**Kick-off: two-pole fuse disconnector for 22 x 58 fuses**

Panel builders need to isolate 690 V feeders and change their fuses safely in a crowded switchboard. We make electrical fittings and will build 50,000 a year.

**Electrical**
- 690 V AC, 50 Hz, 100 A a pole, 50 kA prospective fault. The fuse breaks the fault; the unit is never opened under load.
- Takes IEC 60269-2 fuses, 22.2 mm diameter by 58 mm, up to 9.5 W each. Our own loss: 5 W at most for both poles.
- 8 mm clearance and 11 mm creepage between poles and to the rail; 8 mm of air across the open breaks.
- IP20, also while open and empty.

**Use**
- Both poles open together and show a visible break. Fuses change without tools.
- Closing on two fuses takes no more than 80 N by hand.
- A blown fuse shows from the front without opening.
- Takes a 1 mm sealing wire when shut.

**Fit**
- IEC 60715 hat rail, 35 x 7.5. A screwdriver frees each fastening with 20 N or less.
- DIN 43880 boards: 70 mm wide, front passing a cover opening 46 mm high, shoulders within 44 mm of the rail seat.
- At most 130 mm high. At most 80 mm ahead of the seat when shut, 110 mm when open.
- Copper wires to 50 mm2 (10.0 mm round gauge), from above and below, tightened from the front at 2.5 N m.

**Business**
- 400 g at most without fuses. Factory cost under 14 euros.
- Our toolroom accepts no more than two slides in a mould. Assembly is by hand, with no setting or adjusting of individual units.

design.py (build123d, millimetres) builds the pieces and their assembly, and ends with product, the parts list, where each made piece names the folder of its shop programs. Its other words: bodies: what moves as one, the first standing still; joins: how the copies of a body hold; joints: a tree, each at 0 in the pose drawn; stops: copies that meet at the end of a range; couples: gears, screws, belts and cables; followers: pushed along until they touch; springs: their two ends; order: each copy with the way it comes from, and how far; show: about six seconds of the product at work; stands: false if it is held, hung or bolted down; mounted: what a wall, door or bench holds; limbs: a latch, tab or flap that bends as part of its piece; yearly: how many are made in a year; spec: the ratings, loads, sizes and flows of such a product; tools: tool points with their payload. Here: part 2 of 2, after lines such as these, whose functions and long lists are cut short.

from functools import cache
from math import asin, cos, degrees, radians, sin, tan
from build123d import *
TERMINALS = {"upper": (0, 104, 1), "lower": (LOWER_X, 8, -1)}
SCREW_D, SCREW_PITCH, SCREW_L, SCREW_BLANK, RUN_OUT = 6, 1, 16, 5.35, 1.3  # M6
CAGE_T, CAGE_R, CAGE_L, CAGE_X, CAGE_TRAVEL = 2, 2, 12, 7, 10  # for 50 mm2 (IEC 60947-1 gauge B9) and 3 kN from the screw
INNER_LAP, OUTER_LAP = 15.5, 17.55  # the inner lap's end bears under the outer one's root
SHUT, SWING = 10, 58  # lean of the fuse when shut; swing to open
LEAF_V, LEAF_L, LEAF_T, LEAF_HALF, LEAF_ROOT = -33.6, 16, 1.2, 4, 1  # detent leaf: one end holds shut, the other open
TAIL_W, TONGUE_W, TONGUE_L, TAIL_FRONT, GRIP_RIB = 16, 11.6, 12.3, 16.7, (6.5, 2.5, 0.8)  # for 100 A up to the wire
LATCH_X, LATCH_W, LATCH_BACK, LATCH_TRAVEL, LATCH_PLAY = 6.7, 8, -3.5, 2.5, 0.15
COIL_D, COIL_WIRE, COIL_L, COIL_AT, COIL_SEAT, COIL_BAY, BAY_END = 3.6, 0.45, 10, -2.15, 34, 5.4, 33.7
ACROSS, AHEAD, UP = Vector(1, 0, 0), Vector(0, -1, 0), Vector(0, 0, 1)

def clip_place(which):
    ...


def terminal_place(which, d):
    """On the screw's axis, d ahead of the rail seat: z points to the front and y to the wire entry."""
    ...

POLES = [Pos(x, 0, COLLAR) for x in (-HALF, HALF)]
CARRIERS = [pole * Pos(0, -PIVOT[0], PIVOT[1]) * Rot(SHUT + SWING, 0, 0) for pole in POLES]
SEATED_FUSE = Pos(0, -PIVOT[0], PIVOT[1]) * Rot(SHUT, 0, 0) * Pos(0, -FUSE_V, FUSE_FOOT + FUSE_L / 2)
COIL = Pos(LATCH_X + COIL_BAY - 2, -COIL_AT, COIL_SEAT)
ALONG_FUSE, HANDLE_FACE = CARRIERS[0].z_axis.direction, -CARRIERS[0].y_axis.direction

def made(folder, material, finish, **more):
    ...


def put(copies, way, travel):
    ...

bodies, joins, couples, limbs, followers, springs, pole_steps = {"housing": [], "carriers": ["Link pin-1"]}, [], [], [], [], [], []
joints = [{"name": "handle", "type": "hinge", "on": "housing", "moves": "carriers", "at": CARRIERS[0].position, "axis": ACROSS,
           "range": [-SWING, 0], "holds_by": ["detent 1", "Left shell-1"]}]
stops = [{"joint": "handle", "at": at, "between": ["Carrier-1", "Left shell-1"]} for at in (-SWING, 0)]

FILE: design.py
for n, pole in enumerate(POLES, 1):
    left, right, holder, cover = f"Left shell-{n}", f"Right shell-{n}", f"Carrier-{n}", f"Indicator cover-{n}"
    strips, neon, series = [f"Upper strip-{n}", f"Lower strip-{n}"], f"Neon lamp-{n}", f"Resistor-{n}"
    rivets = [f"Long rivet-{3 * n - k}" for k in range(3)] + [f"Short rivet-{n}"]
    bodies["carriers"] += [holder, cover, f"Window-{n}", neon, series, *strips]
    joins += [[f"Window-{n}", holder, "snap"], [cover, holder, "snap"],
              [strips[0], neon, "solder"], [neon, series, "solder"], [series, strips[1], "solder"],
              *[[cover, strip, "stake"] for strip in strips], *[[rivet, shell, "stake"] for rivet in rivets for shell in (left, right)]]
    for detent, way in ((f"detent {n}", 1), (f"open detent {n}", -1)):
        low, high = sorted((way * LEAF_ROOT, way * (LEAF_L + 1)))
        limbs.append({"name": detent, "of": holder, "box": [[-LEAF_HALF - 1, -LEAF_V - 1, low], [LEAF_HALF + 1, 1 - LEAF_V, high]],
                      "at": (CARRIERS[n - 1] * Pos(0, -LEAF_V, way * LEAF_ROOT)).position, "axis": ACROSS * way, "range": [0, 4.5]})
        followers.append({"joint": detent, "between": [detent, left], "toward": -1})

    bodies[f"latch {n}"] = [f"Rail latch-{n}"]
    seat = (pole * COIL).position
    joints.append({"name": f"release {n}", "type": "slide", "on": "housing", "moves": f"latch {n}", "at": seat, "axis": -UP,
                   "range": [0, LATCH_TRAVEL]})
    stops += [{"joint": f"release {n}", "at": at, "between": [f"Rail latch-{n}", left]} for at in (0, LATCH_TRAVEL)]
    springs.append({"copy": f"Latch spring-{n}", "from": ["housing", seat], "to": [f"latch {n}", seat + UP * COIL_L]})

    steps = [{"put": [right]}, put([f"Rail latch-{n}"], -UP, 60), put([f"Latch spring-{n}"], -ACROSS, 25)]
    for k, which in enumerate(TERMINALS, 2 * n - 1):
        box, bolt, pad, clip = f"Terminal cage-{k}", f"Terminal screw-{k}", f"Thrust pad-{k}", f"{which.title()} fuse clip-{n}"
        at, outward = (pole * terminal_place(which, TAIL_FRONT + SCREW_L / 2)).position, UP * TERMINALS[which][2]
        bodies |= {f"cage {k}": [box], f"screw {k}": [bolt]}
        joins.append([f"Backup spring-{k}", clip, "clamp"])  # sprung over the jaws
        joints += [{"name": f"tighten {k}", "type": "hinge", "on": "housing", "moves": f"screw {k}", "at": at, "axis": -AHEAD,
                    "range": [0, 360 * CAGE_TRAVEL / SCREW_PITCH]},
                   {"name": f"clamp {k}", "type": "slide", "on": "housing", "moves": f"cage {k}", "at": at, "axis": AHEAD,
                    "range": [0, CAGE_TRAVEL]}]
        couples.append({"follows": f"clamp {k}", "drive": f"tighten {k}", "ratio": SCREW_PITCH / 360, "between": [box, bolt]})
        stops += [{"joint": f"clamp {k}", "at": 0, "between": [box, left]}, {"joint": f"clamp {k}", "at": CAGE_TRAVEL, "between": [box, clip]}]
        steps.append({"group": f"{which} contact {n}", "steps": [
            {"put": [clip]}, put([f"Backup spring-{k}"], -clip_place(which).z_axis.direction, 18),
            {"group": f"terminal {k}", "steps": [{"put": [box]}, put([pad], -outward, 20), put([bolt], AHEAD, 25)]},
            put([f"@terminal {k}"], outward, 20)]})
    steps += [{"group": f"indicator {n}", "steps": [
                  {"put": [cover]}, put(strips[:1], -HANDLE_FACE, 15), *[put([part], HANDLE_FACE, 20) for part in (strips[1], neon, series)]]},
              {"group": f"carrier {n}", "steps": [
                  {"put": [holder]}, put([f"Window-{n}"], HANDLE_FACE, 15), put([f"@indicator {n}"], ALONG_FUSE, 75)]},
              put([f"@upper contact {n}", f"@lower contact {n}", f"@carrier {n}"], -ACROSS, 45), put([left], -ACROSS, 45), put(rivets, -ACROSS, 45)]
    pole_steps.append(steps)
JOINING = [f"Joining clip-{k}" for k in (1, 2, 3)]
joins += [[clip, shell, "snap"] for clip in JOINING for shell in ("Right shell-1", "Left shell-2")]
LIGHT_GREY, DARK_GREY = "#d5d7d4 plastic", "#6f737a plastic"

product = {
    "name": "Two-pole 22x58 fuse disconnector",
    "yearly": 50000,
    "pieces": {
        "Left shell": made("left_shell", "PBT-GF30 V0", LIGHT_GREY),
        "Right shell": made("right_shell", "PBT-GF30 V0", LIGHT_GREY),
        "Carrier": made("carrier", "PA6-GF30 V0", DARK_GREY),
        "Window": made("window", "PC V0", "#b01820 plastic"),
        "Indicator cover": made("indicator_cover", "PC V0", "#858990 plastic", set=True),
        "Upper strip": made("upper_strip", "stainless spring steel 301", "tin", flexible=True),
        "Lower strip": made("lower_strip", "stainless spring steel 301", "tin", flexible=True),
        "Upper fuse clip": made("upper_clip", "copper ETP", "silver"),
        "Lower fuse clip": made("lower_clip", "copper ETP", "silver"),
        "Backup spring": made("backup_spring", "stainless spring steel 301", "stainless steel", flexible=True),
        "Terminal cage": made("cage", "structural steel S355", "zinc steel", threads=[
            {"male": False, "d": SCREW_D, "pitch": SCREW_PITCH, "from": [0, 0, INNER_LAP - CAGE_T / 2], "to": [0, 0, OUTER_LAP + CAGE_T / 2]}]),
        "Thrust pad": made("thrust_pad", "steel C45", "zinc steel"),
        "Terminal screw": made("terminal_screw", "bolt steel 23MnB4", "zinc steel", threads=[
            {"male": True, "d": SCREW_D, "pitch": SCREW_PITCH, "from": [0, 0, -SCREW_L], "to": [0, 0, -RUN_OUT]}]),
        "Rail latch": made("rail_latch", "PA6 V0", "#e03a20 plastic"),
        "Latch spring": made("latch_spring", "spring steel", "steel"),
        "Joining clip": made("joining_clip", "PA6 V0", LIGHT_GREY),
        "Neon lamp": {"bought": "neon glow lamp 4 x 10, wire ended, 70 V 0.06 W", "material": "glass", "finish": "clear", "grams": 0.2},
        "Resistor": {"bought": "high-voltage film resistor 1 Mohm 1 W 1000 V, axial 3.3 x 9", "finish": "blue paint", "grams": 0.3},
        "Long rivet": {"bought": "tubular rivet 2.5 x 0.3 x 32, DIN 7340, brass", "material": "brass", "finish": "brass", "grams": 0.7},
        "Short rivet": {"bought": "tubular rivet 2.5 x 0.3 x 22, DIN 7340, brass", "material": "brass", "finish": "brass", "grams": 0.5},
        "Link pin": {"bought": "ISO2338 3x14"},
    },
    "bodies": bodies, "joins": joins, "joints": joints, "stops": stops, "couples": couples,
    "limbs": limbs, "followers": followers, "springs": springs,
    "order": [*pole_steps[0], put(JOINING, ACROSS, 15), put(["Link pin-1"], ACROSS, 15),
              {"group": "second pole", "steps": pole_steps[1]}, put(["@second pole"], ACROSS, 20)],
    "show": [{"move": {f"tighten {k}": 720 for k in (1, 2, 3, 4)}, "seconds": 1.2},
             {"move": {"handle": -SWING}, "seconds": 1.5}, {"light": True, "seconds": 1}, {"light": False, "seconds": 0.2},
             {"move": {"handle": 0}, "seconds": 1.5},
             *[{"move": {"release 1": at, "release 2": at}, "seconds": 0.4} for at in (LATCH_TRAVEL, 0)]],
    "stands": False,
    "mounted": ["Left shell-1", "Right shell-1", "Left shell-2", "Right shell-2"],
    # Fault current and 19 of the watts are those of the fuses; what is swapped is a fuse.
    "spec": {"volts": 690, "amps": 100, "hz": 50, "ka": 50, "watts_lost": 22, "cooling": "AN", "ip": 20, "grams": 340,
             "size": [70, 101.5, 115],
             "mates": [["Right shell-1", "DIN foot"], ["Right shell-2", "DIN foot"],
                       *[[f"Right shell-{n}", "holder 22x58", (pole * SEATED_FUSE).position, SEATED_FUSE.z_axis.direction]
                         for n, pole in enumerate(POLES, 1)]],
             "swap": {"pull": ALONG_FUSE, "grip": "Carrier-1", "release": "handle", "live": False, "tools": False},
             "work": [{"drive": "tighten 1", "by": "hand", "out": "clamp 1", "travel": CAGE_TRAVEL}],
             "loads": [{"joint": "handle", "newtons": 80}, {"joint": "tighten 1", "newton_metres": 2.5}]},
}
